**Desk webcam on its own stand**

**Who and why**
- People who take video calls at a desk all day and want a better picture than a laptop gives. They set the camera beside the screen or on a tripod and aim it by hand.

**Product**
- A barrel-shaped USB webcam on a small stand that tilts and turns. 100,000 a year.

**Picture and sound**
- 3840 x 2160 at 30 frames a second; at least 75° on the diagonal, unclipped; sharp from 10 cm to infinity.
- Tilted up, it sees the top of a seated user's head: 550 mm above the desk, 600 mm from the stand.
- Picks up speech at 600 mm. A light shows when it streams.

**Aiming**
- At least 25° down, and 150° of turn each way.
- Stays where it is put with the lead pulling 0.5 N at the connector.
- One finger aims it over the whole range without tipping or dragging the stand.
- A 10 N push at either end of tilt does no damage.

**Size**
- At most 80 mm high with the camera level; stand at most 70 mm across; at most 210 g.

**Connections**
- USB Type-C at the back: mouth 8.34 x 2.56 mm, plug moulding up to 12.35 x 6.5 mm, plug forces up to 20 N.
- USB 2.0 port: 5 V, 500 mA at most.
- Tripod thread 1/4-20 UNC (ISO 1222; 6.35 mm, pitch 1.27 mm), at least 5.5 mm of thread.

**Environment**
- Indoors, 0 to 40 °C, streaming all day. Room dust must not reach the image sensor.

**Making**
- We are a consumer-electronics firm with our own assembly and test lines. Regular suppliers cover sheet metal, machining, forging, casting, plastics and rubber, extrusion, glass, finishing, circuit boards and catalogue parts.

## Design

**What the brief asks of the parts**

- A 3.6 mm lens on a 6.6 mm image diagonal sees 2·atan(3.3/3.6) = 85°, and 24° above its axis. Seeing 550 mm high at 600 mm then takes about 16° of upward tilt. I choose 20° up and 30° down.
- A light camera must tilt under a finger before it tips. This sets the friction, the feet and the weight of the base.
- About 1.9 W becomes heat: 1 W in the video processor, 0.3 W in the sensor.
- The plug pulls with 20 N on whatever closes the back.

**Numbered decisions**

1. **A yoke carries the barrel on two side pivots.** A ball joint needs fewer pieces, but lets the picture roll. A 12 mm ball under a 50 mm barrel also has its centre 31 mm below the lens axis, so 25° of tilt carries the barrel's middle 31·sin 25° = 13 mm forward. The yoke's pivots lie only 3 mm below the lens axis. They are 22 mm behind the front rim and 10 mm ahead of the pan axis.

2. **Two boards in a long aluminium barrel.** One board behind the lens would allow a head about 29 mm long. Its metal side, about 4,500 mm², would run some 42 K above the room at 10 W/m²K. The chosen barrel and front ring, 54 mm long together, have 8,500 mm² and run about 22 K above it. Plastic would not spread the heat along that length. The sensor board sits 20 mm behind the rim and the main board 52 mm, where its USB socket reaches the back face. A folded flat cable joins them.

3. **A heat spreader between the boards.** An extruded aluminium piece, 27.1 mm long, takes heat through a soft pad at each end. A pad squeezed to 1.5 mm over 8 x 7 mm passes 0.0015/(3 x 56e-6) = 9 K/W, so the processor runs about 9 K above the spreader. The shoe is screwed to the barrel's bare bore.

4. **Tilt friction comes from springs.** In each pivot a 15 N wave spring presses a washer on an acetal bush, and the bush on the arm. With friction 0.25 at radii of about 4.3 and 4.0 mm, each side gives 31 N·mm, and both give 62.
   - Holding: 0.5 N from the lead at 39 mm is 20 N·mm. Even the product's whole weight, 1.97 N at 10 mm, adds only 20.
   - Each pin is keyed in its arm by flats, and an outside screw clamps its shoulder there. Tilting cannot undo the screw.

5. **Five feet and a zinc base.** Pressing the level front rim takes 62/22 = 2.8 N. At full downward tilt the rim lies 42.5 mm ahead of the pan axis, and pressing it takes 62/32.5 = 1.9 N. The centre of mass is estimated 3 mm ahead of the pan axis. The feet's centres lie on a 27.3 mm radius, and their 6 mm flats move the tipping edge out by 3 mm.

| Feet | Nearest tipping edge | Stand tips, camera level | Stand tips, 30° down |
|---|---|---|---|
| 3 | 16.7 mm | 1.8 N | 1.0 N |
| 4 | 22.3 mm | 3.9 N | 1.9 N |
| 5 | 25.1 mm | 1.97 x 22.1/6.9 = 6.3 N | 1.97 x 22.1/17.4 = 2.5 N |

   The yoke turns over the feet, so the nearest edge counts. The zinc base is 67 mm across and weighs about 71 g. At 61 mm, with the feet 3 mm further in, the stand would tip at 1.8 N at full downward tilt, before the camera moves. In ABS the 67 mm base would weigh about 11 g, and the stand would tip there at about 1.6 N.

6. **Pan runs under the base.** The yoke's spigot turns in a brass bush. Below it a keyed washer carries a 10 N spring, giving about 20 N·mm with the rubbing faces greased. The feet hold 1.97 N x 27.3 mm x 0.8 = 43 N·mm. The washer lies 0.1 mm under the bush and so limits rocking. No lead passes through, so the yoke turns all round.

7. **Stops.** Downward, a lug on each pin's head meets a collar on its bush. Upward, a keel under the barrel lands on the yoke's block; two degrees further the barrel would meet the base. The hollow keel also hides the spreader's screw.

8. **The front clamps itself together.** A moulded surround and an inner frame are screwed towards each other with the front ring between them. The surround's bosses end 0.1 mm short, so the screws always pinch the ring. The surround opens in six steps, clear of the 85° view. The glossy face is a ring, so nothing lies in front of the lens. Foam between surround and focus motor keeps dust out.

9. **The rear cap has square catches.** Two catches, each 10 mm wide, engage 0.45 mm in a groove of the barrel. The plug's 20 N loads them to 20/(2 x 10 x 0.45) = 2.2 MPa. Sloping catches could ride out under that pull. A pin through a 1.5 mm hole in the barrel frees one, and a notch takes a blade.

10. **Tripod socket.** A knurled brass socket sits 15 mm off centre, clear of the pan pivot. Its shoulder lies behind the sole, so the tripod screw cannot draw it out alone. The sole's plinth is the tripod's seat and clears the desk by 0.8 mm.

**Making, at 100,000 a year**

- **Barrel, front ring:** 6063 tube, turned, with the barrel's notch milled and its holes drilled, then anodised with the barrel's bore masked; they need lead-ins and walls that bear clamping.
- **Base, yoke:** die-cast zinc, with the base's two press seats milled and the yoke's screw hole tapped, then painted; draft, with ribs in place of thick lumps.
- **Sole, covers, surround, keel (ABS); frame, cap (PC-ABS); face, lens holder, light pipe (PC):** injection moulded; even walls, draft, gates out of sight.
- **Pivot bushes:** moulded acetal, for its sliding.
- **Pivot pins:** metal injection moulded 316 stainless, then tapped; lug and flats come from the mould. The regular suppliers don't cover this process, so before release a supplier has to be found or the pin redrawn for machining.
- **Spreader:** 6063 extrusion, sawn and drilled; one constant section.
- **Keyed washer:** stamped 304 stainless. **Pan bush, tripod socket:** turned brass.
- **Feet, microphone boots:** moulded silicone. **Dust ring:** die-cut foam.
- **Boards:** FR4, machine placed and reflowed.

**Bought:** lens with focus motor, infrared filter, sensor, processor, LED, two microphone capsules, USB socket, flat cable and connectors, thermal and earthing pads, wave springs, shim washers, screws.

**Assembly**

1. Press socket and pan bush into the base. Fit the yoke, then spring, keyed washer and screw from below, then sole and feet.
2. Fit the pivot bushes and the spreader with its pads in the empty barrel; screw the spreader and bond the keel over the screw.
3. Set the barrel between the arms. Push each pin, with spring and washer, out through bush and arm; screw it from outside and bond the cover on.
4. Screw the lens holder to the sensor board, then add filter and lens unit. Level and focus the lens with the sensor running.
5. Load the surround with microphones, light pipe and foam. Add ring, frame and sensor board, then bond the face.
6. Plug the flat cable into the sensor board and press the front in.
7. Screw the main board into the cap, plug in the cable and snap the cap home.

**Check against the brief**

| Target | Verdict |
|---|---|
| 4K at 30 frames/s | To be tested; sensor and processor are chosen for it |
| 75° diagonal | Met: 85° |
| Focus from 10 cm | Met: needs 3.6²/100 = 0.13 mm; the motor gives 0.3 |
| See 550 mm high | Met: about 610 mm at 20° up |
| Speech at 600 mm | To be tested |
| Streaming light | To be tested; a pipe leads to the face from an LED on the sensor board, 0.9 mm behind the pipe's end |
| 25° down; 150° each way | Met: 30°; all round |
| Stay put with 0.5 N | Met by calculation: 40 of 62 N·mm in tilt, 0.5 x 28.5 = 14 of 20 N·mm in turn; friction to be tested |
| One finger, whole range | Met by calculation for a finger that presses: at full downward tilt 1.9 N tilts the camera and 2.5 N tips the stand. Lifting the front rim needs a hand on the base, see below; forces to be measured |
| 10 N at the stops | To be tested; lifting the rear cap at full downward tilt gives 10 x 42 - 62 = 360 N·mm, and one lug alone would load its collar to about 17 MPa; pressing the cap at full upward tilt puts about 360/11 = 33 N on the keel's rear end |
| 80 mm high, 70 mm across, 210 g | Met: 69.6 mm, 67 mm, 201 g |
| Plug fit and 20 N | Fit met: the 8.34 x 2.56 mm mouth lies flush with the cap's flat back, so the plug's moulding enters no recess; catches at 2.2 MPa if evenly loaded, but the plug pulls 10 mm below them, so hold and release force are to be tested |
| 500 mA | Met: 1.9 W/5 V = 380 mA |
| 5.5 mm tripod thread | Met: 6.3 mm between chamfers |
| 0 to 40 °C all day | Missed by estimate: the barrel reaches about 62 °C in a 40 °C room, too hot for metal that fingers aim. Before release it has to be worked out how the electronics can draw at least 0.2 W less at the full frame rate; the model still has the parts that draw 1.9 W. By the same estimate the saving only just brings the barrel to 60 °C, the usual limit for a touch of a few seconds, so the barrel must then be measured in a 40 °C room |
| Dust | Sealed by foam and holder; to be tested |

**Weak spots**

- Near full downward tilt the front rim lies 17 mm beyond the feet. The stand tips at about 2.5 N, and tilting takes 1.9 N. That is enough up to a friction of 0.25 x 2.5/1.9 = 0.33, so the forces that tilt and tip it are to be measured. Lifting the front rim needs a hand on the base, since 2.8 N exceeds the product's weight. Pressing the rear cap tilts it up with 1.6 N.
- Tilt torque follows the friction: at 0.2 it falls to 50 N·mm.
- The cap's seam may stand 0.1 mm open; the thermal pad takes up that play.
- The feet reach 0.8 mm below the tripod seat. A tripod plate wider than about 26 mm meets the two nearest feet first and has to squeeze them; to be tested.
- Board land patterns and the processor's supply tolerance must be checked against the chosen chips' data.

design.py (build123d, millimetres) builds the pieces and their assembly, and ends with product, the parts list, where each made piece names the folder of its shop programs. Its other words: bodies: what moves as one, the first standing still; joins: how the copies of a body hold; joints: a tree, each at 0 in the pose drawn; holds_by: the pair that keeps a setting, or hand, or load; flexible: thin and springy; stops: copies that meet at the end of a range; cables: drawn only; order: each copy with the way it comes from, and how far; show: about six seconds of the product at work; in_place: wound, tied or threaded where it sits; yearly: how many are made in a year; spec: the ratings, loads, sizes and flows of such a product. Part 1 of 2:

FILE: design.py
"""Barrel webcam on a yoke that pans and tilts. Round pieces of the head are built along z, which points to the back, with y up."""
import math

from build123d import *


PIN_DRAFT, FINE_DRAFT, DRAFT, CAST_DRAFT = 0.25, 0.7, 1, 2
PLAY, TIGHT = 0.2, 0.08  # of moulded running fits, and of press fits
ROOT_R = 0.4  # at the foot of walls, ribs and bosses
VESTIGE, GATE_FLAT = 0.5, 0.4  # the most that a cut gate stands proud; on a rim, a flat and the play beside it give it room

# Head; a name that ends in _AT is a distance behind the front rim
BARREL_D, BARREL_BORE, BARREL_END_AT, BARREL_CHAMFER = 50, 47.5, 54, 0.4
RIM_D, RING_L, RING_BORE = 48, 7.5, 45.4
RING_THROAT, SPIGOT_L = 44, 4
FACE_D, FACE_HOLE, FACE_AT, FACE_T, FACE_EDGE_T = 44.6, 25.3, 2.9, 2.1, 1.3
SURROUND_D, THROAT_D, STEPS, STEP_H = 25, 12.6, 6, 0.55
FLANGE_D, FLANGE_T, NIP = 45, 1.3, 0.1  # the bosses end NIP short, so that their screws always pinch the ring first
LIGHT_Y, LIGHT_D = 17, 2
SLOT_Y, SLOT_L, SLOT_W, PORT_PITCH, PORT_D = -16.5, 13.5, 1.4, 11, 1
CAP_D, CAP_END_D, CAP_L, CAP_EDGE_R = 48.4, 45.6, 6.5, 1.5
WALL, SKIRT_L = 1.5, 3.5
SNAP_W, SNAP_L, SNAP_SLIT, CATCH_L, GROOVE_D, GROOVE_W = 10, 9.6, 1.3, 7, 48.4, 3
CATCH_PLAY, RELEASE_D = 0.1, 1.5  # the thermal pad holds the cap back against its square catches; a pin through the barrel frees one
CAP_RIB_L, CAP_RIB_T = 4, 0.9
CAP_KEY_W, CAP_KEY_L, CAP_KEY_ANGLE, NOTCH_L = 3.175, 2, -60, 3  # a notch of 1/8 inch keys the cap, and takes a blade to lever it out
USB_Y, USB_MOUTH, USB_SHELL, USB_L = -10, (8.34, 2.56), 0.3, 7.5  # USB Type-C receptacle
KEEL_W, KEEL_H, KEEL_SLOPE, KEEL_FROM_AT, KEEL_HEEL_AT, KEEL_TO_AT = 14, 5.9, 20, 20.5, 24, 42
PEG_D, KEEL_PEGS_AT = 2, (22, 39.5)

# Inside the head
FRAME_AT, FRAME_L, FRAME_WINDOW, FRAME_SCREW_PITCH, FRAME_SCREW_Y = RING_L + SPIGOT_L, 13, 19, 34, 3
BOSS_D, PILOT_D, SCREW_HOLE = 4.2, 1.6, 2.2  # for 2 mm tapping screws
LENS_AT, LENS_D, GLASS_D, FOCUS_STROKE = 4.2, 11.6, 7.4, 0.3  # 3.6 mm lens: 85 degrees on a 1/2.5 inch sensor; 10 cm takes 0.14 of the stroke
MOTOR_AT, MOTOR_W, MOTOR_L = 6.5, 17, 8
HOLDER_PITCH, FILTER_W, FILTER_T = 20, 9, 0.3
HOLDER_W, LIP_H, DOWEL_D, DOWEL_Y = 19.6, 0.8, 1.5, 3.7  # lips centre the focus motor on the holder, and dowels the holder on the board
COIL_LEADS_X, LEAD_NOTCH = -5, 3.2  # the focus coil's two leads pass through a notch in the lower lip
BOARD_D, BOARD_T, SENSOR_BOARD_W, SENSOR_BOARD_AT, MAIN_BOARD_AT = 43, 1, 31.5, 20, 52  # the sensor board passes between the pivot pins' heads
POST_PITCH, MAIN_SCREW_R = (23, 26), 17
SENSOR_W, PROCESSOR_W, CHIP_H = 7, 8, 0.9
LED_L, LED_W, LED_H = 1.6, 0.8, 0.6
MIC_D, MIC_L, BOOT_D, BOOT_FLOOR, BOOT_L = 4, 1.5, 6, 1, 3.1
FLEX_L, FLEX_W, FLEX_T, FLEX_Y, CONNECTOR_H, CONNECTOR_L = 80, 10.5, 0.3, 12.5, 2, 5.6
SPREADER_L, SPREADER_SCREW_AT, SPREADER_PILOT_L = 27.1, 32, 6
STEM_W, SHOE_W, SHOE_T, SPREADER_R = 3.6, 26, 1.8, 0.8
PAD_W, PAD_H, PAD_T = 8, 7, 2
EARTH_PAD_W, EARTH_PAD_T, EARTH_PAD_Y = 3, 3.1, -12.5
DUST_D, DUST_BORE, DUST_T = 18.5, 13, 2

# Stand
FOOT_D, FOOT_FLAT_D, FOOT_H, FOOT_R, FOOT_ANGLE = 12, 6, 3.2, 27.3, -46
FEET = 5
BASE_D, BASE_TOP_D, BASE_H, BASE_RIM_H, COVE_R = 67, 60.5, 6, 2.8, 9
SKIN, RIB, HUB_BORE, PLUG_D, PLUG_L = 2.5, 2, 16, 5, 4
SOLE_D, SOLE_T, PLINTH_W, PLINTH_H, PLINTH_SLOPE = 62.6, 1.2, 17.6, 2.4, 10  # the plinth is the tripod's seat
SOCKET_D, SOCKET_L, SOCKET_R, SOCKET_CHAMFER, NOSE_D, NOSE_L = 10, 6.8, 15, 0.25, 8, 1.1  # knurled
TRIPOD_D, TRIPOD_PITCH = 6.35, 1.27  # 1/4-20 UNC tripod thread (ISO 1222)
BLOCK_W, BLOCK_L, BLOCK_H, BLOCK_GAP = 13, 14, 3.8, 0.3
LEG_ANGLE, KNEE_R = 27, 7.5
ARM_W, ARM_X, ARM_T, COVER_T, CROWN = 12.5, 25.3, 2.4, 0.9, 0.6
COVER_PEG_Y, COVER_PEG_L, RECESS_D, RECESS_H = -11, 1.1, 9.7, 1
LENS_HEIGHT, PIVOT_DROP, PIVOT_AT, PIVOT_Y = 35.4, 3, 22, -10  # lens axis over the base; tilt axis under the lens axis, and ahead of the pan axis
TILT_UP, TILT_DOWN = 20, 30  # two degrees further up, the barrel would meet the base

# Friction pivots
PIN_D, PIN_PLAY, PIN_HEAD_D, PIN_HEAD_T, LUG_R = 7, 0.1, 10, 1.5, 7.5
KEY_D, KEY_FLATS, KEY_PLAY, KEY_SHORT = 5.8, 4.2, 0.1, 0.1  # each key ends short, so that its screw clamps the shoulder and leaves no play
SLEEVE_D, BUSH_X, BUSH_R = 9, 20.6, 8.5
BUSH_PEG_D, BUSH_PEG_DROP, BUSH_PEG_L = 3, 7, 2.1
PAN_D, PAN_SEAT_D, PAN_FLANGE_D, PAN_FLANGE_T, PAN_LIFT = 8, 11, 12.5, 0.8, 0.1  # the keyed washer stops the yoke lifting further
WASHER_D, KEYED_T, PLAIN_T = 14.5, 1.21, 0.5
SPRING_T, SPRING_GAP = 0.2, 2
TILT_SPRING, PAN_SPRING = (9.6, 8), (14.2, 11.8)  # outside and bore; fitted, 15 N and 10 N: tilt takes 0.06 N m, pan 0.02
THREAD_D, TAP_DRILL, SCREW_L, PAN_THREAD_L, PAN_DRILL_L = 2.5, 2.05, 5, 6, 6.8

# Worked out
BASE_TOP = FOOT_H + BASE_H
BLOCK_Z = BASE_TOP + BLOCK_GAP
LENS_Z = BASE_TOP + LENS_HEIGHT
PIVOT_Z = LENS_Z - PIVOT_DROP
SEAT_X = ARM_X + ARM_T
CROWN_X = SEAT_X + COVER_T + CROWN
CROWN_R = (ARM_W / 2) ** 2 / (2 * CROWN) + CROWN / 2
KNEE_Z = BLOCK_Z + (CROWN_X - BLOCK_W / 2) * math.tan(math.radians(LEG_ANGLE)) + KNEE_R * math.tan(math.radians(45 - LEG_ANGLE / 2))
PAN_SHOULDER = BLOCK_GAP + SKIN + SPRING_GAP
PAN_BUSH_L = PAN_SHOULDER - PAN_LIFT
PAN_SPIGOT_L = PAN_SHOULDER + KEYED_T - KEY_SHORT
SEAL_AT = MOTOR_AT - DUST_T * 2 / 3
JOURNAL_L = PLAIN_T + SPRING_GAP + ARM_X - BUSH_X
PIN_L = JOURNAL_L + ARM_T - RECESS_H - KEY_SHORT
SOCKET_Z = SOLE_T - PLINTH_H - NOSE_L
SOCKET_SPOT = SOCKET_R * -math.cos(math.radians(FOOT_ANGLE)), SOCKET_R * -math.sin(math.radians(FOOT_ANGLE))
SPREADER_AT = (SENSOR_BOARD_AT + BOARD_T + MAIN_BOARD_AT + CATCH_PLAY - CHIP_H - SPREADER_L) / 2
HOLDER_L = SENSOR_BOARD_AT - MOTOR_AT - MOTOR_L
PORTS = [(side * PORT_PITCH / 2, SLOT_Y) for side in (1, -1)]
POSTS = [(i * POST_PITCH[0] / 2, j * POST_PITCH[1] / 2) for i in (1, -1) for j in (1, -1)]
FRAME_SCREWS = [(side * FRAME_SCREW_PITCH / 2, FRAME_SCREW_Y) for side in (1, -1)]
HOLDER_SCREWS = [(side * HOLDER_PITCH / 2, 0) for side in (1, -1)]
DOWELS = [(side * (HOLDER_W / 2 - 1), side * DOWEL_Y) for side in (1, -1)]
MAIN_SCREWS = [(MAIN_SCREW_R, 0), (-MAIN_SCREW_R, 0), (0, -MAIN_SCREW_R)]
MIC_PADS = [(x + dx, y - 1) for x, y in PORTS for dx in (1, -1)]
COIL_PADS = [(COIL_LEADS_X + dx, -HOLDER_W / 2 - 2) for dx in (1, -1)]
LEAD_HOLE = 0.7

UP = (Align.CENTER, Align.CENTER, Align.MIN)
DOWN = (Align.CENTER, Align.CENTER, Align.MAX)


def lean(height, angle=DRAFT):
    return height * math.tan(math.radians(angle))


def polar(radius, angle):
    return radius * math.cos(math.radians(angle)), radius * math.sin(math.radians(angle))


def turned(*profile):
    """An outline of (radius, z) revolved about z."""
    with BuildPart() as body:
        with BuildSketch(Plane.XZ):
            Polygon(*profile, align=None)
        revolve(axis=Axis.Z)
    return body.part


def sector(inner, outer, start, end):
    with BuildSketch() as face:
        Polygon((0, 0), *[polar(2 * outer, start + k * (end - start) / 2) for k in range(3)], align=None)
        Circle(outer, mode=Mode.INTERSECT)
        Circle(inner, mode=Mode.SUBTRACT)
    return face.sketch


def double_d(play=0):
    """The section of the keys on the pivot pins and the pan spigot."""
    with BuildSketch() as face:
        Circle((KEY_D + play) / 2)
        Rectangle(KEY_FLATS + play, 2 * KEY_D, mode=Mode.INTERSECT)
    return face.sketch


def pilot(depth):
    """The cored hole of a tapping screw, from its floor up."""
    return turned((0, 0), (PILOT_D / 2 - lean(depth / 2, FINE_DRAFT), 0), (PILOT_D / 2 + lean(depth / 2, FINE_DRAFT), depth), (0, depth))


def washer(outside, bore, thickness):
    with BuildPart() as part:
        Cylinder(outside / 2, thickness, align=UP)
        Hole(bore / 2)
    return part.part


def plate(length, width, thickness, corner=0.5):
    with BuildPart() as part:
        with BuildSketch():
            RectangleRounded(length, width, corner)
        extrude(amount=thickness)
    return part.part


# ---- Head

def make_barrel():
    length = BARREL_END_AT - RING_L
    with BuildPart() as barrel:
        Cylinder(BARREL_D / 2, length, align=UP)
        chamfer(barrel.edges().sort_by(Axis.Z)[-1], BARREL_CHAMFER)
        Hole(BARREL_BORE / 2)
        with Locations((0, 0, length - CATCH_L)):  # snap groove
            Cylinder(GROOVE_D / 2, GROOVE_W, align=DOWN, mode=Mode.SUBTRACT)
        with Locations((0, -PIVOT_DROP, PIVOT_AT - RING_L)):
            Cylinder(SLEEVE_D / 2, 2 * BARREL_D, rotation=(0, 90, 0), mode=Mode.SUBTRACT)
            with Locations((0, -BUSH_PEG_DROP)):  # behind the arms
                Cylinder(BUSH_PEG_D / 2, 2 * BARREL_D, rotation=(0, 90, 0), mode=Mode.SUBTRACT)
        with Locations(Pos(0, 0, length)), PolarLocations(BARREL_D / 2, 1, CAP_KEY_ANGLE):
            Box(6, CAP_KEY_W, NOTCH_L, align=DOWN, mode=Mode.SUBTRACT)
        with Locations((BARREL_D / 2, 0, length - CATCH_L - GROOVE_W / 2)):
            Cylinder(RELEASE_D / 2, 6, rotation=(0, 90, 0), mode=Mode.SUBTRACT)
        with Locations((0, -BARREL_D / 2, SPREADER_SCREW_AT - RING_L)):  # under the keel
            Cylinder(SCREW_HOLE / 2, 6, rotation=(90, 0, 0), mode=Mode.SUBTRACT)
        with Locations(*[(0, -BARREL_D / 2, at - RING_L) for at in KEEL_PEGS_AT]):
            Cylinder(PEG_D / 2, 6, rotation=(90, 0, 0), mode=Mode.SUBTRACT)
    return barrel.part


def ring_outside():
    """From the front rim to the spigot's lead-in."""
    spigot = (BARREL_BORE + TIGHT) / 2
    return [(RIM_D / 2 - 0.2, 0), (RIM_D / 2, 0.2), (BARREL_D / 2, RING_L), (spigot, RING_L), (spigot, FRAME_AT - 0.8), (spigot - 0.3, FRAME_AT)]


def ring_inside():
    ledge = FACE_AT + FLANGE_T
    return [(RING_BORE / 2 + 0.2, 0), (RING_BORE / 2, 0.2), (RING_BORE / 2, ledge), (RING_THROAT / 2, ledge), (RING_THROAT / 2, FRAME_AT)]


def make_front_ring():
    with BuildPart() as ring:
        with BuildSketch(Plane.XZ):
            Polygon(*ring_outside(), *ring_inside()[::-1], align=None)
        revolve(axis=Axis.Z)
    return ring.part


def make_face_plate():
    inner, outer = FACE_HOLE / 2, FACE_D / 2
    with BuildPart() as face:
        with BuildSketch(Plane.XZ):
            with BuildLine():
                Polyline((inner, -FACE_T), (inner, 0), (outer, 0), (outer, -FACE_EDGE_T))
                TangentArc((inner, -FACE_T), (outer, -FACE_EDGE_T), tangent=polar(1, 2))
            make_face()
        revolve(axis=Axis.Z)
        with BuildSketch(Plane.XY.offset(0.2 - FACE_EDGE_T)):  # microphone slot
            with Locations((0, SLOT_Y)):
                SlotOverall(SLOT_L, SLOT_W)
        extrude(amount=-FACE_T, mode=Mode.SUBTRACT)
        with Locations(*PORTS):
            Hole(PORT_D / 2)
        with Locations((0, LIGHT_Y)):
            Hole((LIGHT_D + PLAY) / 2)
    return face.part


def make_lens_surround():
    tread = (SURROUND_D - THROAT_D) / 2 / STEPS
    steps = [(SURROUND_D / 2 - (k + j) * tread + 0.1 * j, -FACE_T + k * STEP_H) for k in range(STEPS) for j in (0, 1)]
    seal, boss_l = SEAL_AT - FACE_AT, FRAME_AT - FACE_AT - FLANGE_T - NIP
    with BuildPart() as surround:
        add(turned(*steps, (THROAT_D / 2, -FACE_T + STEPS * STEP_H), (THROAT_D / 2, seal), (8, seal), (11, 0), (12, FLANGE_T),
                   (FLANGE_D / 2, FLANGE_T), (FLANGE_D / 2, 0), (SURROUND_D / 2, 0)))
        split(bisect_by=Plane.YZ.offset(FLANGE_D / 2 - GATE_FLAT), keep=Keep.BOTTOM)  # flat for the gate, behind the face plate
        back = Plane.XY.offset(FLANGE_T)
        with BuildSketch(back):  # screw bosses
            with Locations(*FRAME_SCREWS):
                Circle(BOSS_D / 2 + lean(boss_l))
        extrude(amount=boss_l, taper=DRAFT)
        fillet(surround.edges(Select.LAST).group_by(Axis.Z)[0], ROOT_R)
        with Locations(*[(x, y, FLANGE_T) for x, y in FRAME_SCREWS]):
            add(pilot(boss_l), mode=Mode.SUBTRACT)
        with BuildSketch(back):  # microphone pockets
            with Locations(*PORTS):
                Circle(BOOT_D / 2 + 1)
                Circle(BOOT_D / 2, mode=Mode.SUBTRACT)
        extrude(amount=BOOT_L - 0.3)
        with Locations(*PORTS):
            Hole(PORT_D / 2 + 0.1)
        with Locations((0, LIGHT_Y)):
            Hole((LIGHT_D + PLAY) / 2)
    return surround.part


def make_inner_frame():
    radius, post_l = BARREL_BORE / 2 - 0.15, SENSOR_BOARD_AT - FRAME_AT - WALL
    notch = BUSH_R + PLAY / 4 - lean(PIVOT_AT - FRAME_AT - WALL, FINE_DRAFT)
    low, high, flare = -notch - PIVOT_DROP, notch - PIVOT_DROP, lean(FRAME_L - WALL, FINE_DRAFT)
    with BuildPart() as frame:
        add(turned((0, 0), (radius, 0), (radius - lean(FRAME_L, FINE_DRAFT), FRAME_L), (radius - WALL + lean(FRAME_L, FINE_DRAFT), FRAME_L), (radius - WALL, WALL), (0, WALL)))
        fillet(frame.edges().filter_by(GeomType.CIRCLE).group_by(Axis.Z)[1], ROOT_R)
        with BuildSketch(Plane.YZ):
            Polygon((low, WALL), (high, WALL), (high + flare, FRAME_L), (low - flare, FRAME_L), align=None)
        extrude(amount=BARREL_D, both=True, mode=Mode.SUBTRACT)
        with Locations((0, -radius, SPREADER_AT - FRAME_AT - 1)):  # room for the heat spreader's shoe
            Box(SHOE_W + 2, radius, FRAME_L, align=UP, mode=Mode.SUBTRACT)
        with BuildSketch(Plane.XY.offset(WALL)):
            with Locations(*POSTS):
                Circle(BOSS_D / 2 + lean(post_l))
        extrude(amount=post_l, taper=DRAFT)
        fillet(frame.edges(Select.LAST).group_by(Axis.Z)[0], ROOT_R)
        with Locations(*[(x, y, WALL) for x, y in POSTS]):
            add(pilot(post_l), mode=Mode.SUBTRACT)
        with BuildSketch():
            RectangleRounded(FRAME_WINDOW, FRAME_WINDOW, 1.5)
            with Locations(*FRAME_SCREWS):
                Circle(SCREW_HOLE / 2)
            with Locations((0, LIGHT_Y)):
                Circle(LIGHT_D / 2 + PLAY)
            with Locations((0, SLOT_Y)):  # for the microphones' leads
                SlotOverall(PORT_PITCH + 5, 5)
        extrude(amount=WALL, mode=Mode.SUBTRACT)
    return frame.part


def cap_room():
    """The hollow of the rear cap."""
    mouth = BARREL_BORE / 2 - 1.35
    return turned((0, -SNAP_L), (mouth, -SNAP_L), (mouth - lean(SNAP_L), 0), (CAP_END_D / 2 - WALL + 0.3, CAP_L - WALL - 0.6),
                  (CAP_END_D / 2 - WALL - 0.3, CAP_L - WALL), (0, CAP_L - WALL))


def make_rear_cap():
    skirt, barb, catch = (BARREL_BORE - PLAY / 2) / 2, GROOVE_D / 2, -CATCH_L - CATCH_PLAY
    board = MAIN_BOARD_AT + BOARD_T - BARREL_END_AT
    with BuildPart() as cap:
        Cone(CAP_D / 2, CAP_END_D / 2, CAP_L, align=UP)
        fillet(cap.edges().sort_by(Axis.Z)[-1], CAP_EDGE_R)
        with BuildPart():  # skirt
            add(turned((0, 0), (skirt, 0), (skirt - lean(SKIRT_L, 2), -SKIRT_L), (0, -SKIRT_L)))
            Box(BARREL_D, SNAP_W + 2 * SNAP_SLIT, SKIRT_L, align=DOWN, mode=Mode.SUBTRACT)
        with BuildPart():  # a snap arm at each side, clear of the flex cable's way
            add(turned((0, 0), (skirt, 0), (skirt, catch), (barb, catch), (barb, catch - 0.5), (skirt - 0.4, -SNAP_L), (0, -SNAP_L)))
            Box(BARREL_D, SNAP_W, SNAP_L, align=DOWN, mode=Mode.INTERSECT)
        with PolarLocations(BARREL_BORE / 2, 1, CAP_KEY_ANGLE):
            Box(2.2, CAP_KEY_W - PLAY, CAP_KEY_L, align=DOWN)
        add(cap_room(), mode=Mode.SUBTRACT)
        boss_l = CAP_L - WALL - board
        with BuildSketch(Plane.XY.offset(board)):  # bosses for the main board
            with Locations(*MAIN_SCREWS):
                Circle(BOSS_D / 2)
        extrude(amount=boss_l, taper=-DRAFT)
        fillet(cap.edges(Select.LAST).group_by(Axis.Z)[-1], ROOT_R)
        with BuildSketch():  # a rib ties each snap arm's root to the boss beside it
            with PolarLocations(MAIN_SCREW_R + WALL, 2):
                Rectangle(CAP_RIB_L, CAP_RIB_T, align=(Align.MIN, Align.CENTER))
        extrude(amount=CAP_L - WALL, taper=-FINE_DRAFT)
        with Locations(*[(x, y, CAP_L - WALL) for x, y in MAIN_SCREWS]):
            add(pilot(boss_l), rotation=(180, 0, 0), mode=Mode.SUBTRACT)
        with BuildSketch(Plane.XY.offset(CAP_L)):
            with Locations((0, USB_Y)):
                SlotOverall(*[size + 2 * (USB_SHELL + PLAY) for size in USB_MOUTH])
        extrude(amount=-WALL, mode=Mode.SUBTRACT)
    return cap.part

def keel_body(wall=0):
    """Under the barrel's lowest line, with z as in the head. Its long face lies on the yoke's block at full upward tilt. With wall, the room inside."""
    reach = PIVOT_Z - BLOCK_Z - BLOCK_H
    pivot_y, length = BARREL_D / 2 - PIVOT_DROP, KEEL_TO_AT - KEEL_FROM_AT
    rest = (pivot_y - polar(reach, TILT_UP)[0], PIVOT_AT - KEEL_FROM_AT + polar(reach, TILT_UP)[1])
    tail = (rest[0] + lean(length - rest[1], TILT_UP), length)
    with BuildPart() as keel:
        with BuildSketch(Plane.YZ) as side:
            Polygon((4, 0), (-0.9, 0), (-KEEL_H, KEEL_HEEL_AT - KEEL_FROM_AT), rest, tail, (4, length), align=None)
            fillet(side.vertices().sort_by(Axis.X)[0], 2.5)
            if wall:
                offset(amount=-wall)
                with Locations((0, sum(KEEL_PEGS_AT) / 2 - KEEL_FROM_AT)):
                    Rectangle(3 * KEEL_H, KEEL_PEGS_AT[1] - KEEL_PEGS_AT[0] - PEG_D - wall, mode=Mode.INTERSECT)
        extrude(amount=KEEL_W, both=True)
        with BuildSketch():
            Trapezoid(KEEL_W - 2 * wall, KEEL_H + 1, 90 - KEEL_SLOPE, rotation=180, align=(Align.CENTER, Align.MIN))
            Rectangle(KEEL_W - 2 * wall, 2, align=(Align.CENTER, Align.MIN))
        extrude(amount=length, mode=Mode.INTERSECT)
    return keel.part

def make_keel():
    with BuildPart() as keel:
        add(keel_body())
        add(keel_body(WALL), mode=Mode.SUBTRACT)  # it hides the heat spreader's screw
        with Locations((0, BARREL_D / 2)):
            Cylinder(BARREL_D / 2, BARREL_D, mode=Mode.SUBTRACT)
        with Locations(*[(0, 0.4, at - KEEL_FROM_AT) for at in KEEL_PEGS_AT]):
            Cylinder((PEG_D - PLAY) / 2, 1.4, rotation=(90, 0, 0))
    return keel.part


# ---- Optics and electronics but for the lens

def make_lens_holder():
    """Stands on the sensor board, z toward the lens."""
    with BuildPart() as holder:
        with BuildSketch():
            RectangleRounded(HOLDER_W, HOLDER_W, 3)
        extrude(amount=HOLDER_L + LIP_H, taper=DRAFT)
        with BuildSketch(Plane.XY.offset(HOLDER_L)):
            RectangleRounded(MOTOR_W + PLAY / 2, MOTOR_W + PLAY / 2, 1.8)
            Rectangle(HOLDER_W, BOSS_D + 2)
            with Locations(*[(side * COIL_LEADS_X, -side * HOLDER_W / 2) for side in (1, -1)]):  # two notches, so that it fits either way round
                Rectangle(LEAD_NOTCH, LEAD_NOTCH)
        extrude(amount=LIP_H, mode=Mode.SUBTRACT)
        with Locations(*HOLDER_SCREWS):
            Cone(BOSS_D / 2 + lean(HOLDER_L), BOSS_D / 2, HOLDER_L, align=UP)
        with Locations(*DOWELS):
            Cylinder((DOWEL_D - PLAY / 2) / 2, BOARD_T - PLAY, align=DOWN)
        with BuildSketch():
            RectangleRounded(HOLDER_W - 4, HOLDER_W - 4, 1)
        extrude(amount=HOLDER_L - WALL, taper=DRAFT, mode=Mode.SUBTRACT)
        fillet(holder.edges(Select.LAST).group_by(Axis.Z)[-1], ROOT_R)
        with Locations((0, 0, HOLDER_L)):
            Box(FILTER_W + 0.4, FILTER_W + 0.4, FILTER_T + 0.1, align=DOWN, mode=Mode.SUBTRACT)
            Box(FILTER_W - 1.5, FILTER_W - 3, WALL, align=DOWN, mode=Mode.SUBTRACT)
        with Locations(*HOLDER_SCREWS):
            Hole(PILOT_D / 2)
    return holder.part


def make_light_pipe():
    """Its body is trapped between surround and frame; the tail ends over the LED."""
    ledge = FACE_AT + FLANGE_T
    nose, body, tail = -FLANGE_T - FACE_T + 0.3, FRAME_AT - ledge - PLAY, SENSOR_BOARD_AT - ledge - 1.5
    return turned((0, nose), (LIGHT_D / 2, nose), (LIGHT_D / 2, 0), (1.5, 0), (1.5, body), (LIGHT_D / 2, body), (LIGHT_D / 2, tail), (0, tail))


def make_microphone_boot():
    """Stretched 8% over the capsule; a bead seals it in its pocket."""
    pocket, outside = MIC_D / 2 - 0.15, BOOT_D / 2 + 0.05
    return turned((0.7, 0), (outside - 0.3, 0), (outside, 0.3), (outside, 1.1), (outside + 0.15, 1.5), (outside + 0.15, 2), (outside, 2.4), (outside, BOOT_L),
                  (pocket - 0.3, BOOT_L), (pocket - 0.3, BOOT_FLOOR + MIC_L), (pocket, BOOT_FLOOR + MIC_L), (pocket, BOOT_FLOOR), (0.7, BOOT_FLOOR))


def make_dust_ring():
    return washer(DUST_D, DUST_BORE, DUST_T)


def make_sensor_board():
    with BuildPart() as board:
        with BuildSketch():
            Circle(BOARD_D / 2)
            Rectangle(SENSOR_BOARD_W, BOARD_D + 1, mode=Mode.INTERSECT)
        extrude(amount=BOARD_T)
        with Locations(*POSTS, *HOLDER_SCREWS):
            Hole(SCREW_HOLE / 2)
        with Locations(*DOWELS):
            Hole(DOWEL_D / 2)
        with Locations(*MIC_PADS, *COIL_PADS):
            Hole(LEAD_HOLE / 2)
    return board.part


def make_main_board():
    with BuildPart() as board:
        Cylinder(BOARD_D / 2, BOARD_T, align=UP)
        with Locations(*MAIN_SCREWS):
            Hole(SCREW_HOLE / 2)
    return board.part


def spreader_section():
    """A block between the two chips, on a stem; its shoe lies in the barrel's bare bore."""
    bore = BARREL_BORE / 2
    with BuildSketch() as section:
        Circle(bore)
        Circle(bore - SHOE_T, mode=Mode.SUBTRACT)
        Rectangle(SHOE_W, BARREL_D, align=(Align.CENTER, Align.MAX), mode=Mode.INTERSECT)
        Rectangle(STEM_W, bore - SHOE_T / 2, align=(Align.CENTER, Align.MAX))
        Rectangle(PAD_W, PAD_H)
        fillet(section.vertices(), SPREADER_R)
    return section.sketch


def make_heat_spreader():
    with BuildPart() as spreader:
        extrude(spreader_section(), SPREADER_L, (0, 0, 1))
        with Locations(Plane.XZ.offset(BARREL_BORE / 2)), Locations((0, SPREADER_SCREW_AT - SPREADER_AT)):
            Hole(PILOT_D / 2, SPREADER_PILOT_L)
    return spreader.part


# ---- Stand

def make_base(stock=0, socket_draft=0):
    """As cast, the two seats are smaller by stock."""
    rim, under, hub, slope = BASE_D / 2, BASE_H - SKIN, HUB_BORE / 2, lean(BASE_H - SKIN, CAST_DRAFT)
    bore, seat, flange = (PAN_SEAT_D - stock) / 2, BASE_H + BLOCK_GAP - PAN_FLANGE_T, PAN_FLANGE_D / 2 + PLAY
    rebate, socket_end, socket_floor = SOLE_D / 2 + PLAY, SOCKET_Z + NOSE_L, SOCKET_Z + SOCKET_L
    with BuildPart() as base:
        with BuildSketch(Plane.XZ):
            with BuildLine():
                edge = Polyline((rim - lean(BASE_RIM_H), BASE_RIM_H), (rim, 0), (rebate + lean(SOLE_T, CAST_DRAFT), 0), (rebate, SOLE_T), (bore, SOLE_T),
                                (bore, seat), (flange - 0.05, seat), (flange, BASE_H), (BASE_TOP_D / 2, BASE_H))
                RadiusArc(edge @ 0, edge @ 1, COVE_R)
            make_face()
        revolve(axis=Axis.Z)
        with BuildPart(mode=Mode.SUBTRACT) as pockets:  # between rim, hub, ribs and bosses
            with BuildSketch(Plane.XY.offset(SOLE_T)) as plan:
                Circle(BASE_TOP_D / 2)
                Circle(hub + RIB, mode=Mode.SUBTRACT)
                with PolarLocations(FOOT_R, FEET, FOOT_ANGLE):
                    Circle(PLUG_D / 2 + RIB, mode=Mode.SUBTRACT)
                    Rectangle(FOOT_R, RIB, align=(Align.MAX, Align.CENTER), mode=Mode.SUBTRACT)
                with Locations(SOCKET_SPOT):
                    Circle(PLINTH_W / 2, mode=Mode.SUBTRACT)
                fillet(plan.vertices(), 2 * ROOT_R)
            extrude(amount=under - SOLE_T, taper=CAST_DRAFT)
            fillet(pockets.edges().group_by(Axis.Z)[-1], ROOT_R)
        with BuildPart(mode=Mode.SUBTRACT) as room:  # for the pan spring
            Cone(hub + slope, hub, under, align=UP)
            fillet(room.edges().sort_by(Axis.Z)[-1], ROOT_R)
        with PolarLocations(FOOT_R, FEET, FOOT_ANGLE):
            Cone(PLUG_D / 2 + slope, PLUG_D / 2, PLUG_L + PLAY, align=UP, mode=Mode.SUBTRACT)
        with BuildSketch(Plane.XY.offset(SOLE_T)):  # the socket's boss stands on the plinth's floor
            with Locations(SOCKET_SPOT):
                Circle(SOCKET_D / 2 + RIB - 0.3)
        extrude(amount=socket_end - SOLE_T, taper=DRAFT)
        with BuildSketch(Plane.XY.offset(socket_floor)):
            with Locations(SOCKET_SPOT):
                Circle((SOCKET_D - stock) / 2)
        extrude(amount=socket_end - socket_floor, taper=-socket_draft, mode=Mode.SUBTRACT)
    return base.part


def plinth(wall=0):
    """Reaches from the pan axis to the tripod socket. With wall, the room inside."""
    with BuildPart() as body:
        with BuildSketch(Plane.XY.offset(SOLE_T)):
            SlotCenterPoint([v / 2 for v in SOCKET_SPOT], SOCKET_SPOT, PLINTH_W + 2 * (lean(SOLE_T, PLINTH_SLOPE) - wall))
        extrude(amount=wall - SOLE_T - PLINTH_H, taper=PLINTH_SLOPE)
        fillet(body.edges().group_by(Axis.Z)[0], ROOT_R)
    return body.part


def make_sole():  # closes the base over ribs and pan pivot
    with BuildPart() as sole:
        Cylinder(SOLE_D / 2, SOLE_T, align=UP)
        add(plinth())
        add(plinth(SOLE_T), mode=Mode.SUBTRACT)
        with PolarLocations(FOOT_R, FEET, FOOT_ANGLE):
            Hole(PLUG_D / 2 + 0.3)
        with Locations(SOCKET_SPOT):
            Hole((NOSE_D + PLAY) / 2)
    return sole.part


def make_foot():
    """A flattened dome."""
    plug, top = PLUG_D / 2 + 0.3, FOOT_H + PLUG_L
    with BuildPart() as foot:
        with BuildSketch(Plane.XZ):
            with BuildLine():
                flat = Polyline((FOOT_FLAT_D / 2, 0), (0, 0), (0, FOOT_H), (1.2, FOOT_H), (1.2, top), (plug - 0.5, top), (plug, top - 0.5), (plug, FOOT_H),
                                (FOOT_D / 2, FOOT_H))
                TangentArc(flat @ 0, flat @ 1, tangent=polar(1, 22))
            make_face()
        revolve(axis=Axis.Z)
    return foot.part


def socket_outside():
    """From the nose, which lies flush in the plinth, over the shoulder that the sole holds."""
    nose, body, edge = NOSE_D / 2, (SOCKET_D + TIGHT) / 2, SOCKET_CHAMFER
    return [(nose - edge, 0), (nose, edge), (nose, NOSE_L), (body, NOSE_L), (body, SOCKET_L - edge), (body - edge, SOCKET_L)]


def make_tripod_socket():
    bore, edge = TRIPOD_D / 2, SOCKET_CHAMFER
    return turned(*socket_outside(), (bore + edge, SOCKET_L), (bore, SOCKET_L - edge), (bore, edge), (bore + edge, 0))


def arm_outline(bottom):
    """An arm from the side, about its pivot."""
    with BuildSketch() as outline:
        Circle(ARM_W / 2)
        Rectangle(ARM_W, PIVOT_Z - bottom, align=(Align.CENTER, Align.MAX))
    return outline.sketch


def yoke_gap():
    """Half of the room between the arms, which is ARM_X wide under the bush."""
    seat, foot = PIVOT_Z - BLOCK_Z - SLEEVE_D / 2, BLOCK_W / 2
    corner = BLOCK_H + lean(ARM_X - foot, LEG_ANGLE)
    with BuildPart() as gap:
        with BuildSketch(Plane.XZ) as outline:
            Polygon((0, BLOCK_H), (foot, BLOCK_H), (ARM_X - lean(seat - corner, FINE_DRAFT), corner),
                    (ARM_X + lean(2 * ARM_W, FINE_DRAFT), seat + 2 * ARM_W), (0, seat + 2 * ARM_W), align=None)
            fillet(outline.vertices().filter_by_position(Axis.Y, 0, KNEE_Z - BLOCK_Z).filter_by_position(Axis.X, 1, ARM_X), KNEE_R - 3.5)
        extrude(amount=BASE_D, both=True)
    return gap.part


def make_yoke(tapped=True):
    """About the pan axis, on the block's underside."""
    knee, pivot, root = KNEE_Z - BLOCK_Z, PIVOT_Z - BLOCK_Z, BLOCK_W / 2
    knee_axis = Axis((CROWN_X - KNEE_R, 0, knee), (0, 1, 0))
    run = CROWN_X - KNEE_R + polar(KNEE_R, LEG_ANGLE - 90)[0] - root
    side = Plane((0, PIVOT_Y, pivot), x_dir=(0, 1, 0), z_dir=(1, 0, 0))
    with BuildPart() as yoke:
        with BuildSketch(Plane.XY.offset(knee)):  # crowned section, led round the knee and back along the leg
            with Locations((CROWN_X - CROWN_R, PIVOT_Y)):
                Circle(CROWN_R)
            with Locations((CROWN_X, PIVOT_Y)):
                Rectangle(KNEE_R - 1, 2 * ARM_W, align=(Align.MAX, Align.CENTER), mode=Mode.INTERSECT)
        section = yoke.pending_faces[0]
        revolve(axis=knee_axis, revolution_arc=90 - LEG_ANGLE)
        leg = Vector(-run, -PIVOT_Y, -lean(run, LEG_ANGLE))
        extrude(section.rotate(knee_axis, 90 - LEG_ANGLE), 1.2 * leg.length, leg.normalized())
        with Locations((root / 2, 0)):
            Box(root, 2 * BLOCK_L, BLOCK_H, align=UP)
        with BuildSketch(Plane.XY.offset(knee)) as plan:
            half = [(root, BLOCK_L / 2), (ARM_X - 2, PIVOT_Y + ARM_W / 2), (CROWN_X + 1, PIVOT_Y + ARM_W / 2),
                    (CROWN_X + 1, PIVOT_Y - ARM_W / 2), (ARM_X - 2, PIVOT_Y - ARM_W / 2), (root, -BLOCK_L / 2)]
            Polygon(*half, (-1, -BLOCK_L / 2), (-1, BLOCK_L / 2), align=None)
            fillet(plan.vertices().filter_by_position(Axis.X, root, ARM_X), 3)
        extrude(amount=-knee, taper=-DRAFT, mode=Mode.INTERSECT)
        with BuildSketch(side.offset(ARM_X - 1)):
            add(arm_outline(KNEE_Z))
        extrude(amount=ARM_T + 1)
        add(yoke_gap(), mode=Mode.SUBTRACT)
        with BuildSketch(side):
            add(double_d(KEY_PLAY))
        extrude(amount=SEAT_X, mode=Mode.SUBTRACT)
        with Locations(side.offset(SEAT_X)):
            Cylinder(RECESS_D / 2, RECESS_H, align=DOWN, mode=Mode.SUBTRACT)
            with Locations((0, COVER_PEG_Y)):
                Cylinder(PEG_D / 2, COVER_PEG_L + VESTIGE, align=DOWN, mode=Mode.SUBTRACT)
        split(bisect_by=Plane.YZ)
        mirror(about=Plane.YZ)
        with Locations(Pos(0, PIVOT_Y, pivot) * Rot(-TILT_UP - 90, 0, 0) * Pos(0, -PIVOT_DROP, ARM_W)):  # scoop for the tilted barrel
            Cylinder(BARREL_D / 2 + 0.3, BARREL_D, align=UP, mode=Mode.SUBTRACT)
        with BuildSketch():  # pan spigot
            Circle((PAN_D - PIN_PLAY) / 2)
        extrude(amount=-PAN_SHOULDER, taper=FINE_DRAFT)
        with BuildSketch(Plane.XY.offset(-PAN_SHOULDER)):
            add(double_d())
        extrude(amount=PAN_SHOULDER - PAN_SPIGOT_L, taper=FINE_DRAFT)
        if tapped:
            with Locations((0, 0, -PAN_SPIGOT_L)):
                add(turned((0, 0), (THREAD_D / 2, 0), (THREAD_D / 2, PAN_THREAD_L), (TAP_DRILL / 2, PAN_THREAD_L), (TAP_DRILL / 2, PAN_DRILL_L),
                           (0, PAN_DRILL_L + lean(TAP_DRILL / 2, 31))), mode=Mode.SUBTRACT)
    return yoke.part


def make_right_cover():
    """Hides the pivot screw; z points outward from the arm's seat. It ends in a fine seam at the knee"""
    with BuildPart() as cover:
        with BuildSketch():
            add(arm_outline(KNEE_Z + 0.1))
        extrude(amount=COVER_T + CROWN + 1)
        with Locations((0, 0, COVER_T + CROWN - CROWN_R)):
            Cylinder(CROWN_R, BASE_D, rotation=(90, 0, 0), mode=Mode.INTERSECT)
        with BuildSketch(Plane.XY.offset(COVER_T)):  # index groove, level with the lens axis
            with Locations((ARM_W / 2, PIVOT_DROP)):
                SlotOverall(ARM_W - 1, 0.7)
        extrude(amount=CROWN, mode=Mode.SUBTRACT)
        with Locations((0, COVER_PEG_Y)):
            Cylinder((PEG_D - PLAY) / 2, COVER_PEG_L, align=DOWN)
        with BuildSketch():  # a ring in the screw's recess centres the top end
            Circle((RECESS_D - PLAY / 2) / 2)
            Circle(RECESS_D / 2 - 1, mode=Mode.SUBTRACT)
        extrude(amount=PLAY - RECESS_H)
    return cover.part


def make_left_cover():
    return mirror(make_right_cover(), Plane.YZ)


# ---- Friction pivots

def pin_head():
    """Its upper half is the lug that ends the downward tilt."""
    with BuildSketch() as head:
        Circle(LUG_R)
        split(bisect_by=Plane.XZ, keep=Keep.BOTTOM)
        Circle(PIN_HEAD_D / 2)
    return head.sketch


def make_pivot_pin(tapped=True):
    """Goes in from inside the barrel, z outward. A screw from outside clamps its shoulder to the arm."""
    journal = (PIN_D - PIN_PLAY) / 2
    with BuildPart() as pin:
        extrude(pin_head(), PIN_HEAD_T, (0, 0, -1))
        Cone(journal + lean(JOURNAL_L, PIN_DRAFT), journal, JOURNAL_L, align=UP)
        with BuildSketch():
            add(double_d())
        extrude(amount=PIN_L)
        if tapped:
            Hole(THREAD_D / 2)
    return pin.part


def make_pivot_bush():
    """A saddle on the barrel's bore, z inward. Its peg keys it to the barrel, and the ends of its collar stop the pin's lug."""
    with BuildPart() as bush:
        Cylinder(BUSH_R, BARREL_D / 2 - BUSH_X, align=DOWN)
        with Locations((0, PIVOT_DROP, BUSH_X)):
            Cylinder(BARREL_BORE / 2, BARREL_D, rotation=(0, 90, 0), mode=Mode.INTERSECT)
        Cylinder((SLEEVE_D + TIGHT) / 2, ARM_X - BUSH_X, align=DOWN)
        with BuildSketch():  # the peg is oval: tight the way the head tilts, and free toward the sleeve
            with Locations((0, -BUSH_PEG_DROP)):
                Ellipse((BUSH_PEG_D + TIGHT) / 2, (BUSH_PEG_D - PLAY) / 2)
        extrude(amount=-BUSH_PEG_L)
        chamfer(bush.edges().sort_by(Axis.Z)[0], 0.2)
        with BuildSketch():
            add(sector(PIN_HEAD_D / 2 + 0.3, LUG_R + 0.4, 180 + TILT_DOWN, 360 - TILT_DOWN))
        extrude(amount=PLAIN_T + SPRING_GAP + PIN_HEAD_T, taper=FINE_DRAFT)
        Hole((PIN_D + PIN_PLAY + TIGHT) / 2)
    return bush.part


def make_pan_bush():
    """Knurled into the base; the yoke's block runs on its flange, and the keyed washer lies just under its lower end."""
    bore, body = PAN_D / 2, (PAN_SEAT_D + TIGHT) / 2
    return turned((bore, 0), (PAN_FLANGE_D / 2, 0), (PAN_FLANGE_D / 2, -PAN_FLANGE_T), (body, -PAN_FLANGE_T), (body, SOCKET_CHAMFER - PAN_BUSH_L),
                  (body - SOCKET_CHAMFER, -PAN_BUSH_L), (bore, -PAN_BUSH_L))


def make_keyed_washer():
    """Clamped to the pan spigot's shoulder; it carries the pan spring."""
    with BuildPart() as keyed:
        with BuildSketch():
            Circle(WASHER_D / 2)
            add(double_d(KEY_PLAY), mode=Mode.SUBTRACT)
        extrude(amount=KEYED_T)
    return keyed.part


# ---- Bought parts

def make_focus_motor():
    with BuildPart() as motor:
        add(plate(MOTOR_W, MOTOR_W, MOTOR_L, 2))
        Hole(LENS_D / 2 + 0.1)
    return motor.part


def make_lens():
    """z runs back from its front."""
    radius, seat = LENS_D / 2, GLASS_D / 2
    return turned((radius, 0.3), (radius - 0.3, 0), (radius - 0.9, 0), (seat + 0.5, 0.5), (seat + 0.5, 0.2), (seat, 0.2), (seat, 2), (1.4, 3),
                  (1.4, 10), (radius, 10))


def make_lens_glass():
    with BuildPart() as glass:
        with BuildSketch(Plane.XZ):
            with BuildLine():
                Polyline((0, 0.2), (0, 2), (GLASS_D / 2, 2), (GLASS_D / 2, 1.1))
                TangentArc((0, 0.2), (GLASS_D / 2, 1.1), tangent=(1, 0))
            make_face()
        revolve(axis=Axis.Z)
    return glass.part


def make_usb_socket():
    with BuildPart() as socket:
        with BuildSketch():
            SlotOverall(*[size + 2 * USB_SHELL for size in USB_MOUTH])
        extrude(amount=USB_L)
        with BuildSketch(Plane.XY.offset(USB_L)):
            SlotOverall(*USB_MOUTH)
        extrude(amount=-6.2, mode=Mode.SUBTRACT)
        Box(6.69, 0.7, USB_L - 1.75, align=UP)  # tongue
    return socket.part

def make_wave_spring(outside, bore):
    """Three turns, crest on crest, drawn a little into both seats. Sold as one coil of flat wire, free at twice its fitted height"""
    pitch = SPRING_GAP / 3 + 0.1
    rise = pitch + 0.05 - SPRING_T
    radius = (outside / 2) ** 2 / (2 * rise) + rise / 2
    with BuildPart() as spring:
        for turn in range(3):
            with BuildSketch(Plane.XZ.rotated((0, 0, 90 * turn))):
                with Locations((0, (turn - 0.5) * pitch - SPRING_T - radius)):
                    Circle(radius + SPRING_T)
                    Circle(radius, mode=Mode.SUBTRACT)
                Rectangle(outside + 1, 3 * SPRING_GAP, mode=Mode.INTERSECT)
            extrude(amount=outside, both=True)
        Cylinder(outside / 2, 3 * SPRING_GAP, mode=Mode.INTERSECT)
        Hole(bore / 2)
    return spring.part


def make_flex_connector():
    """Its mouth opens toward +y."""
    with BuildPart() as connector:
        Box(FLEX_W + 3.6, CONNECTOR_L, CONNECTOR_H, align=UP)
        with Locations((0, CONNECTOR_L / 2, CONNECTOR_H / 2)):
            Box(FLEX_W, CONNECTOR_L, FLEX_T, mode=Mode.SUBTRACT)
    return connector.part

def make_flex_cable():
    """From the sensor board to the main board, folded above the heat spreader, with slack to plug it while the cap is off."""
    fold, high = (MAIN_BOARD_AT - SENSOR_BOARD_AT - BOARD_T - CONNECTOR_H) / 5, FLEX_Y + CONNECTOR_L / 2 + 3
    low = high - (FLEX_L - 2 * (high - FLEX_Y) - 5 * math.pi * fold / 2) / 4
    turns = [FLEX_Y, high, low, high, low, high, FLEX_Y]
    with BuildPart() as flex:
        with BuildLine(Plane.YZ):
            for k in range(6):
                run = Line((turns[k], k * fold), (turns[k + 1], k * fold))
                if k < 5:
                    TangentArc(run @ 1, run @ 1 + (0, fold), tangent=run % 1)
        with BuildSketch(Plane.XZ.offset(-FLEX_Y)):
            Rectangle(FLEX_W, FLEX_T)
        sweep()
    return flex.part


def make_tapping_screw(length=6):
    with BuildPart() as screw:
        add(turned((0, -length), (0.2, -length), (1, 1.6 - length), (1, 0), (1.9, 0), (1.9, 0.96), (1.3, 1.66), (0, 1.66)))
        with BuildSketch(Plane.XY.offset(1.66)):
            Rectangle(2, 0.5)
            Rectangle(0.5, 2)
        extrude(amount=-0.9, mode=Mode.SUBTRACT)
    return screw.part


def make_pivot_screw():
    radius = THREAD_D / 2
    with BuildPart() as screw:
        add(turned((0, -SCREW_L), (radius - 0.3, -SCREW_L), (radius, 0.3 - SCREW_L), (radius, 0), (3.5, 0), (3.5, 0.6), (3.3, 0.8), (0, 0.8)))
        with BuildSketch(Plane.XY.offset(0.8)):
            Rectangle(2.6, 0.6)
            Rectangle(0.6, 2.6)
        extrude(amount=-0.6, mode=Mode.SUBTRACT)
    return screw.part


# ---- Places

def back(at, x=0, y=0):
    """In the head, with z to the back."""
    return Plane((x, PIVOT_Y - PIVOT_AT + at, LENS_Z + y), x_dir=(-1, 0, 0), z_dir=(0, 1, 0)).location


def front(at, x=0, y=0):
    """In the head, with z to the front."""
    return back(at, x, y) * Rot(0, 180, 0)


def beside(x, side):
    """On the tilt axis, with z outward and y up."""
    return Plane((side * x, PIVOT_Y, PIVOT_Z), x_dir=(0, side, 0), z_dir=(side, 0, 0)).location


def lead(start, way, pad):
    """A wire from a point (at, x, y) in the head to a hole of the sensor board."""
    return {"d": 0.6, "finish": "red plastic" if pad in MIC_PADS[::2] + COIL_PADS[::2] else "black plastic",
            "through": [["head", list(back(*start).position), way], ["head", list(back(SENSOR_BOARD_AT, *pad).position), [0, 1, 0]]]}


if __name__ == "__main__":
    sensor_back, sides = SENSOR_BOARD_AT + BOARD_T, (1, -1)
    foot, boot, pin, pivot_bush = make_foot(), make_microphone_boot(), make_pivot_pin(), make_pivot_bush()
    pivot_screw, screw, connector = make_pivot_screw(), make_tapping_screw(), make_flex_connector()
    wave_spring, plain_washer, thermal_pad = make_wave_spring(*TILT_SPRING), washer(PIN_HEAD_D, PIN_D, PLAIN_T), plate(PAD_W, PAD_H, PAD_T)
    microphone = Cylinder(MIC_D / 2, MIC_L, align=UP)
    assembly = Compound(children=[
        Pos(0, 0, FOOT_H) * make_base(),  # Base-1
        Pos(0, 0, FOOT_H) * make_sole(),  # Sole-1
        *[Pos(polar(FOOT_R, FOOT_ANGLE + 360 / FEET * k)) * foot for k in range(FEET)],  # Foot
        Pos(*SOCKET_SPOT, FOOT_H + SOCKET_Z) * make_tripod_socket(),  # Tripod socket-1
        Pos(0, 0, BLOCK_Z) * make_pan_bush(),  # Pan bush-1
        Pos(0, 0, BLOCK_Z) * make_yoke(),  # Yoke-1
        beside(SEAT_X, 1) * make_right_cover(),  # Right cover-1
        beside(SEAT_X, -1) * make_left_cover(),  # Left cover-1
        *[beside(ARM_X - JOURNAL_L, side) * pin for side in sides],  # Pivot pin
        *[beside(BUSH_X, side) * Rot(0, 180, 0) * pivot_bush for side in sides],  # Pivot bush
        *[beside(BUSH_X - PLAIN_T, side) * plain_washer for side in sides],  # Plain washer
        *[beside(BUSH_X - PLAIN_T - SPRING_GAP / 2, side) * wave_spring for side in sides],  # Wave spring
        *[beside(SEAT_X - RECESS_H, side) * pivot_screw for side in sides],  # Pivot screw
        Pos(0, 0, BLOCK_Z - PAN_SHOULDER + SPRING_GAP / 2) * make_wave_spring(*PAN_SPRING),  # Pan spring-1
        Pos(0, 0, BLOCK_Z - PAN_SHOULDER - KEYED_T) * make_keyed_washer(),  # Keyed washer-1
        Pos(0, 0, BLOCK_Z - PAN_SHOULDER - KEYED_T) * Rot(180, 0, 0) * pivot_screw,  # Pivot screw-3
        back(RING_L) * make_barrel(),  # Barrel-1
        back(KEEL_FROM_AT, 0, -BARREL_D / 2) * make_keel(),  # Keel-1
        back(0) * make_front_ring(),  # Front ring-1
        back(FACE_AT) * make_face_plate(),  # Face plate-1
        back(FACE_AT) * make_lens_surround(),  # Lens surround-1
        back(FRAME_AT) * make_inner_frame(),  # Inner frame-1
        back(FACE_AT + FLANGE_T, 0, LIGHT_Y) * make_light_pipe(),  # Light pipe-1
        *[back(FACE_AT + FLANGE_T, *port) * boot for port in PORTS],  # Microphone boot
        *[back(FACE_AT + FLANGE_T + BOOT_FLOOR, *port) * microphone for port in PORTS],  # Microphone
        back(SEAL_AT) * make_dust_ring(),  # Dust ring-1
        back(LENS_AT) * make_lens(),  # Lens-1
        back(LENS_AT) * make_lens_glass(),  # Lens glass-1
        back(MOTOR_AT) * make_focus_motor(),  # Focus motor-1
        front(SENSOR_BOARD_AT) * make_lens_holder(),  # Lens holder-1
        back(MOTOR_AT + MOTOR_L + 0.1) * plate(FILTER_W, FILTER_W, FILTER_T),  # Filter-1
        front(SENSOR_BOARD_AT) * plate(SENSOR_W, SENSOR_W, CHIP_H, 0.2),  # Image sensor-1
        front(SENSOR_BOARD_AT, 0, LIGHT_Y) * plate(LED_L, LED_W, LED_H, 0.1),  # LED-1
        front(sensor_back) * make_sensor_board(),  # Sensor board-1
        *[place * connector for place in (back(sensor_back, 0, FLEX_Y), front(MAIN_BOARD_AT, 0, FLEX_Y))],  # Flex connector
        back(sensor_back + CONNECTOR_H / 2) * make_flex_cable(),  # Flex cable-1
        front(MAIN_BOARD_AT + BOARD_T) * make_main_board(),  # Main board-1
        front(MAIN_BOARD_AT) * plate(PROCESSOR_W, PROCESSOR_W, CHIP_H, 0.2),  # Processor-1
        back(MAIN_BOARD_AT + BOARD_T, 0, USB_Y) * make_usb_socket(),  # USB socket-1
        back(SPREADER_AT) * make_heat_spreader(),  # Heat spreader-1
        *[place * thermal_pad for place in (front(SPREADER_AT), back(SPREADER_AT + SPREADER_L))],  # Thermal pad
        front(MAIN_BOARD_AT, 0, EARTH_PAD_Y) * plate(EARTH_PAD_W, EARTH_PAD_W, EARTH_PAD_T),  # Earthing pad-1
        back(BARREL_END_AT) * make_rear_cap(),  # Rear cap-1
        *[back(FRAME_AT + WALL, *hole) * screw for hole in FRAME_SCREWS],  # Screw
        *[back(sensor_back, *hole) * screw for hole in HOLDER_SCREWS + POSTS],  # Screw
        *[front(MAIN_BOARD_AT, *hole) * screw for hole in MAIN_SCREWS],  # Screw
        back(SPREADER_SCREW_AT, 0, -BARREL_D / 2) * Rot(90, 0, 0) * screw,  # Screw-12
    ])


def copies(name, *numbers):
    return [f"{name}-{n}" for n in numbers]


def put(names, way, travel=15):
    return {"put": [names] if isinstance(names, str) else names, "from": way, "travel": travel}


def made(name, material, finish):
    return {name: {"folder": name.lower().replace(" ", "_"), "material": material, "finish": finish}}


ABOVE, BELOW, AHEAD, BEHIND = [0, 0, 1], [0, 0, -1], [0, -1, 0], [0, 1, 0]
GREY, BLACK = "#74767e paint", "#17181b plastic"
LENS_UNIT = "3.6 mm f/1.8 six-element lens in a voice-coil focus motor 17 x 17, 3.3 V 0.2 W"
STAND = ["Base-1", "Sole-1", "Tripod socket-1", "Pan bush-1", *copies("Foot", *range(1, FEET + 1))]
YOKE = ["Yoke-1", "Right cover-1", "Left cover-1", "Pan spring-1", "Keyed washer-1", *copies("Pivot screw", 1, 2, 3),
        *[c for name in ("Pivot pin", "Wave spring", "Plain washer") for c in copies(name, 1, 2)]]
HEAD = [*[f"{name}-1" for name in ("Barrel", "Keel", "Front ring", "Face plate", "Lens surround", "Inner frame", "Light pipe", "Dust ring", "Focus motor", "Lens holder",
                                   "Filter", "Image sensor", "LED", "Sensor board", "Flex cable", "Main board", "Processor", "USB socket", "Heat spreader", "Earthing pad", "Rear cap")],
        *[c for name in ("Pivot bush", "Microphone boot", "Microphone", "Flex connector", "Thermal pad") for c in copies(name, 1, 2)],
        *copies("Screw", *range(1, 13))]

product = {
    "name": "Barrel webcam on a tilting yoke",
    "yearly": 100000,
    "pieces": {
        **made("Base", "zinc", GREY), **made("Yoke", "zinc", GREY), **made("Right cover", "ABS", GREY), **made("Left cover", "ABS", GREY),
        **made("Barrel", "aluminium 6063-T6", "#74767e anodised aluminium"), **made("Front ring", "aluminium 6063-T6", "#a4a6ae anodised aluminium"),
        **made("Face plate", "PC", "#060608 gloss plastic"), **made("Lens surround", "ABS", "#222326 plastic"), **made("Keel", "ABS", "#3c3d42 plastic"),
        **made("Inner frame", "PC-ABS", BLACK), **made("Rear cap", "PC-ABS", BLACK), **made("Lens holder", "PC", BLACK), **made("Light pipe", "PC", "clear"),
        **made("Pivot bush", "acetal (POM)", BLACK), **made("Pan bush", "brass C360", "brass"),
        **made("Keyed washer", "stainless steel 304", "stainless steel"), **made("Heat spreader", "aluminium 6063-T6", "aluminium"),
        **made("Foot", "silicone", "#808288 rubber"), **made("Microphone boot", "silicone", "black rubber"),
        **made("Dust ring", "foam", "black rubber"), **made("Sole", "ABS", BLACK),
        **made("Sensor board", "FR4", "green plastic"), **made("Main board", "FR4", "green plastic"),
        **made("Pivot pin", "stainless steel 316", "stainless steel"), **made("Tripod socket", "brass C360", "brass"),
        "Pivot screw": {"bought": "wafer-head screw M2.5x5, head 7 x 0.8, cross recess, with locking patch", "material": "steel", "finish": "blackened steel",
                        "threads": [{"male": True, "d": THREAD_D, "pitch": 0.45, "from": [0, 0, 0], "to": [0, 0, -SCREW_L]}]},
        "Screw": {"bought": "TAPPING 2x6"},
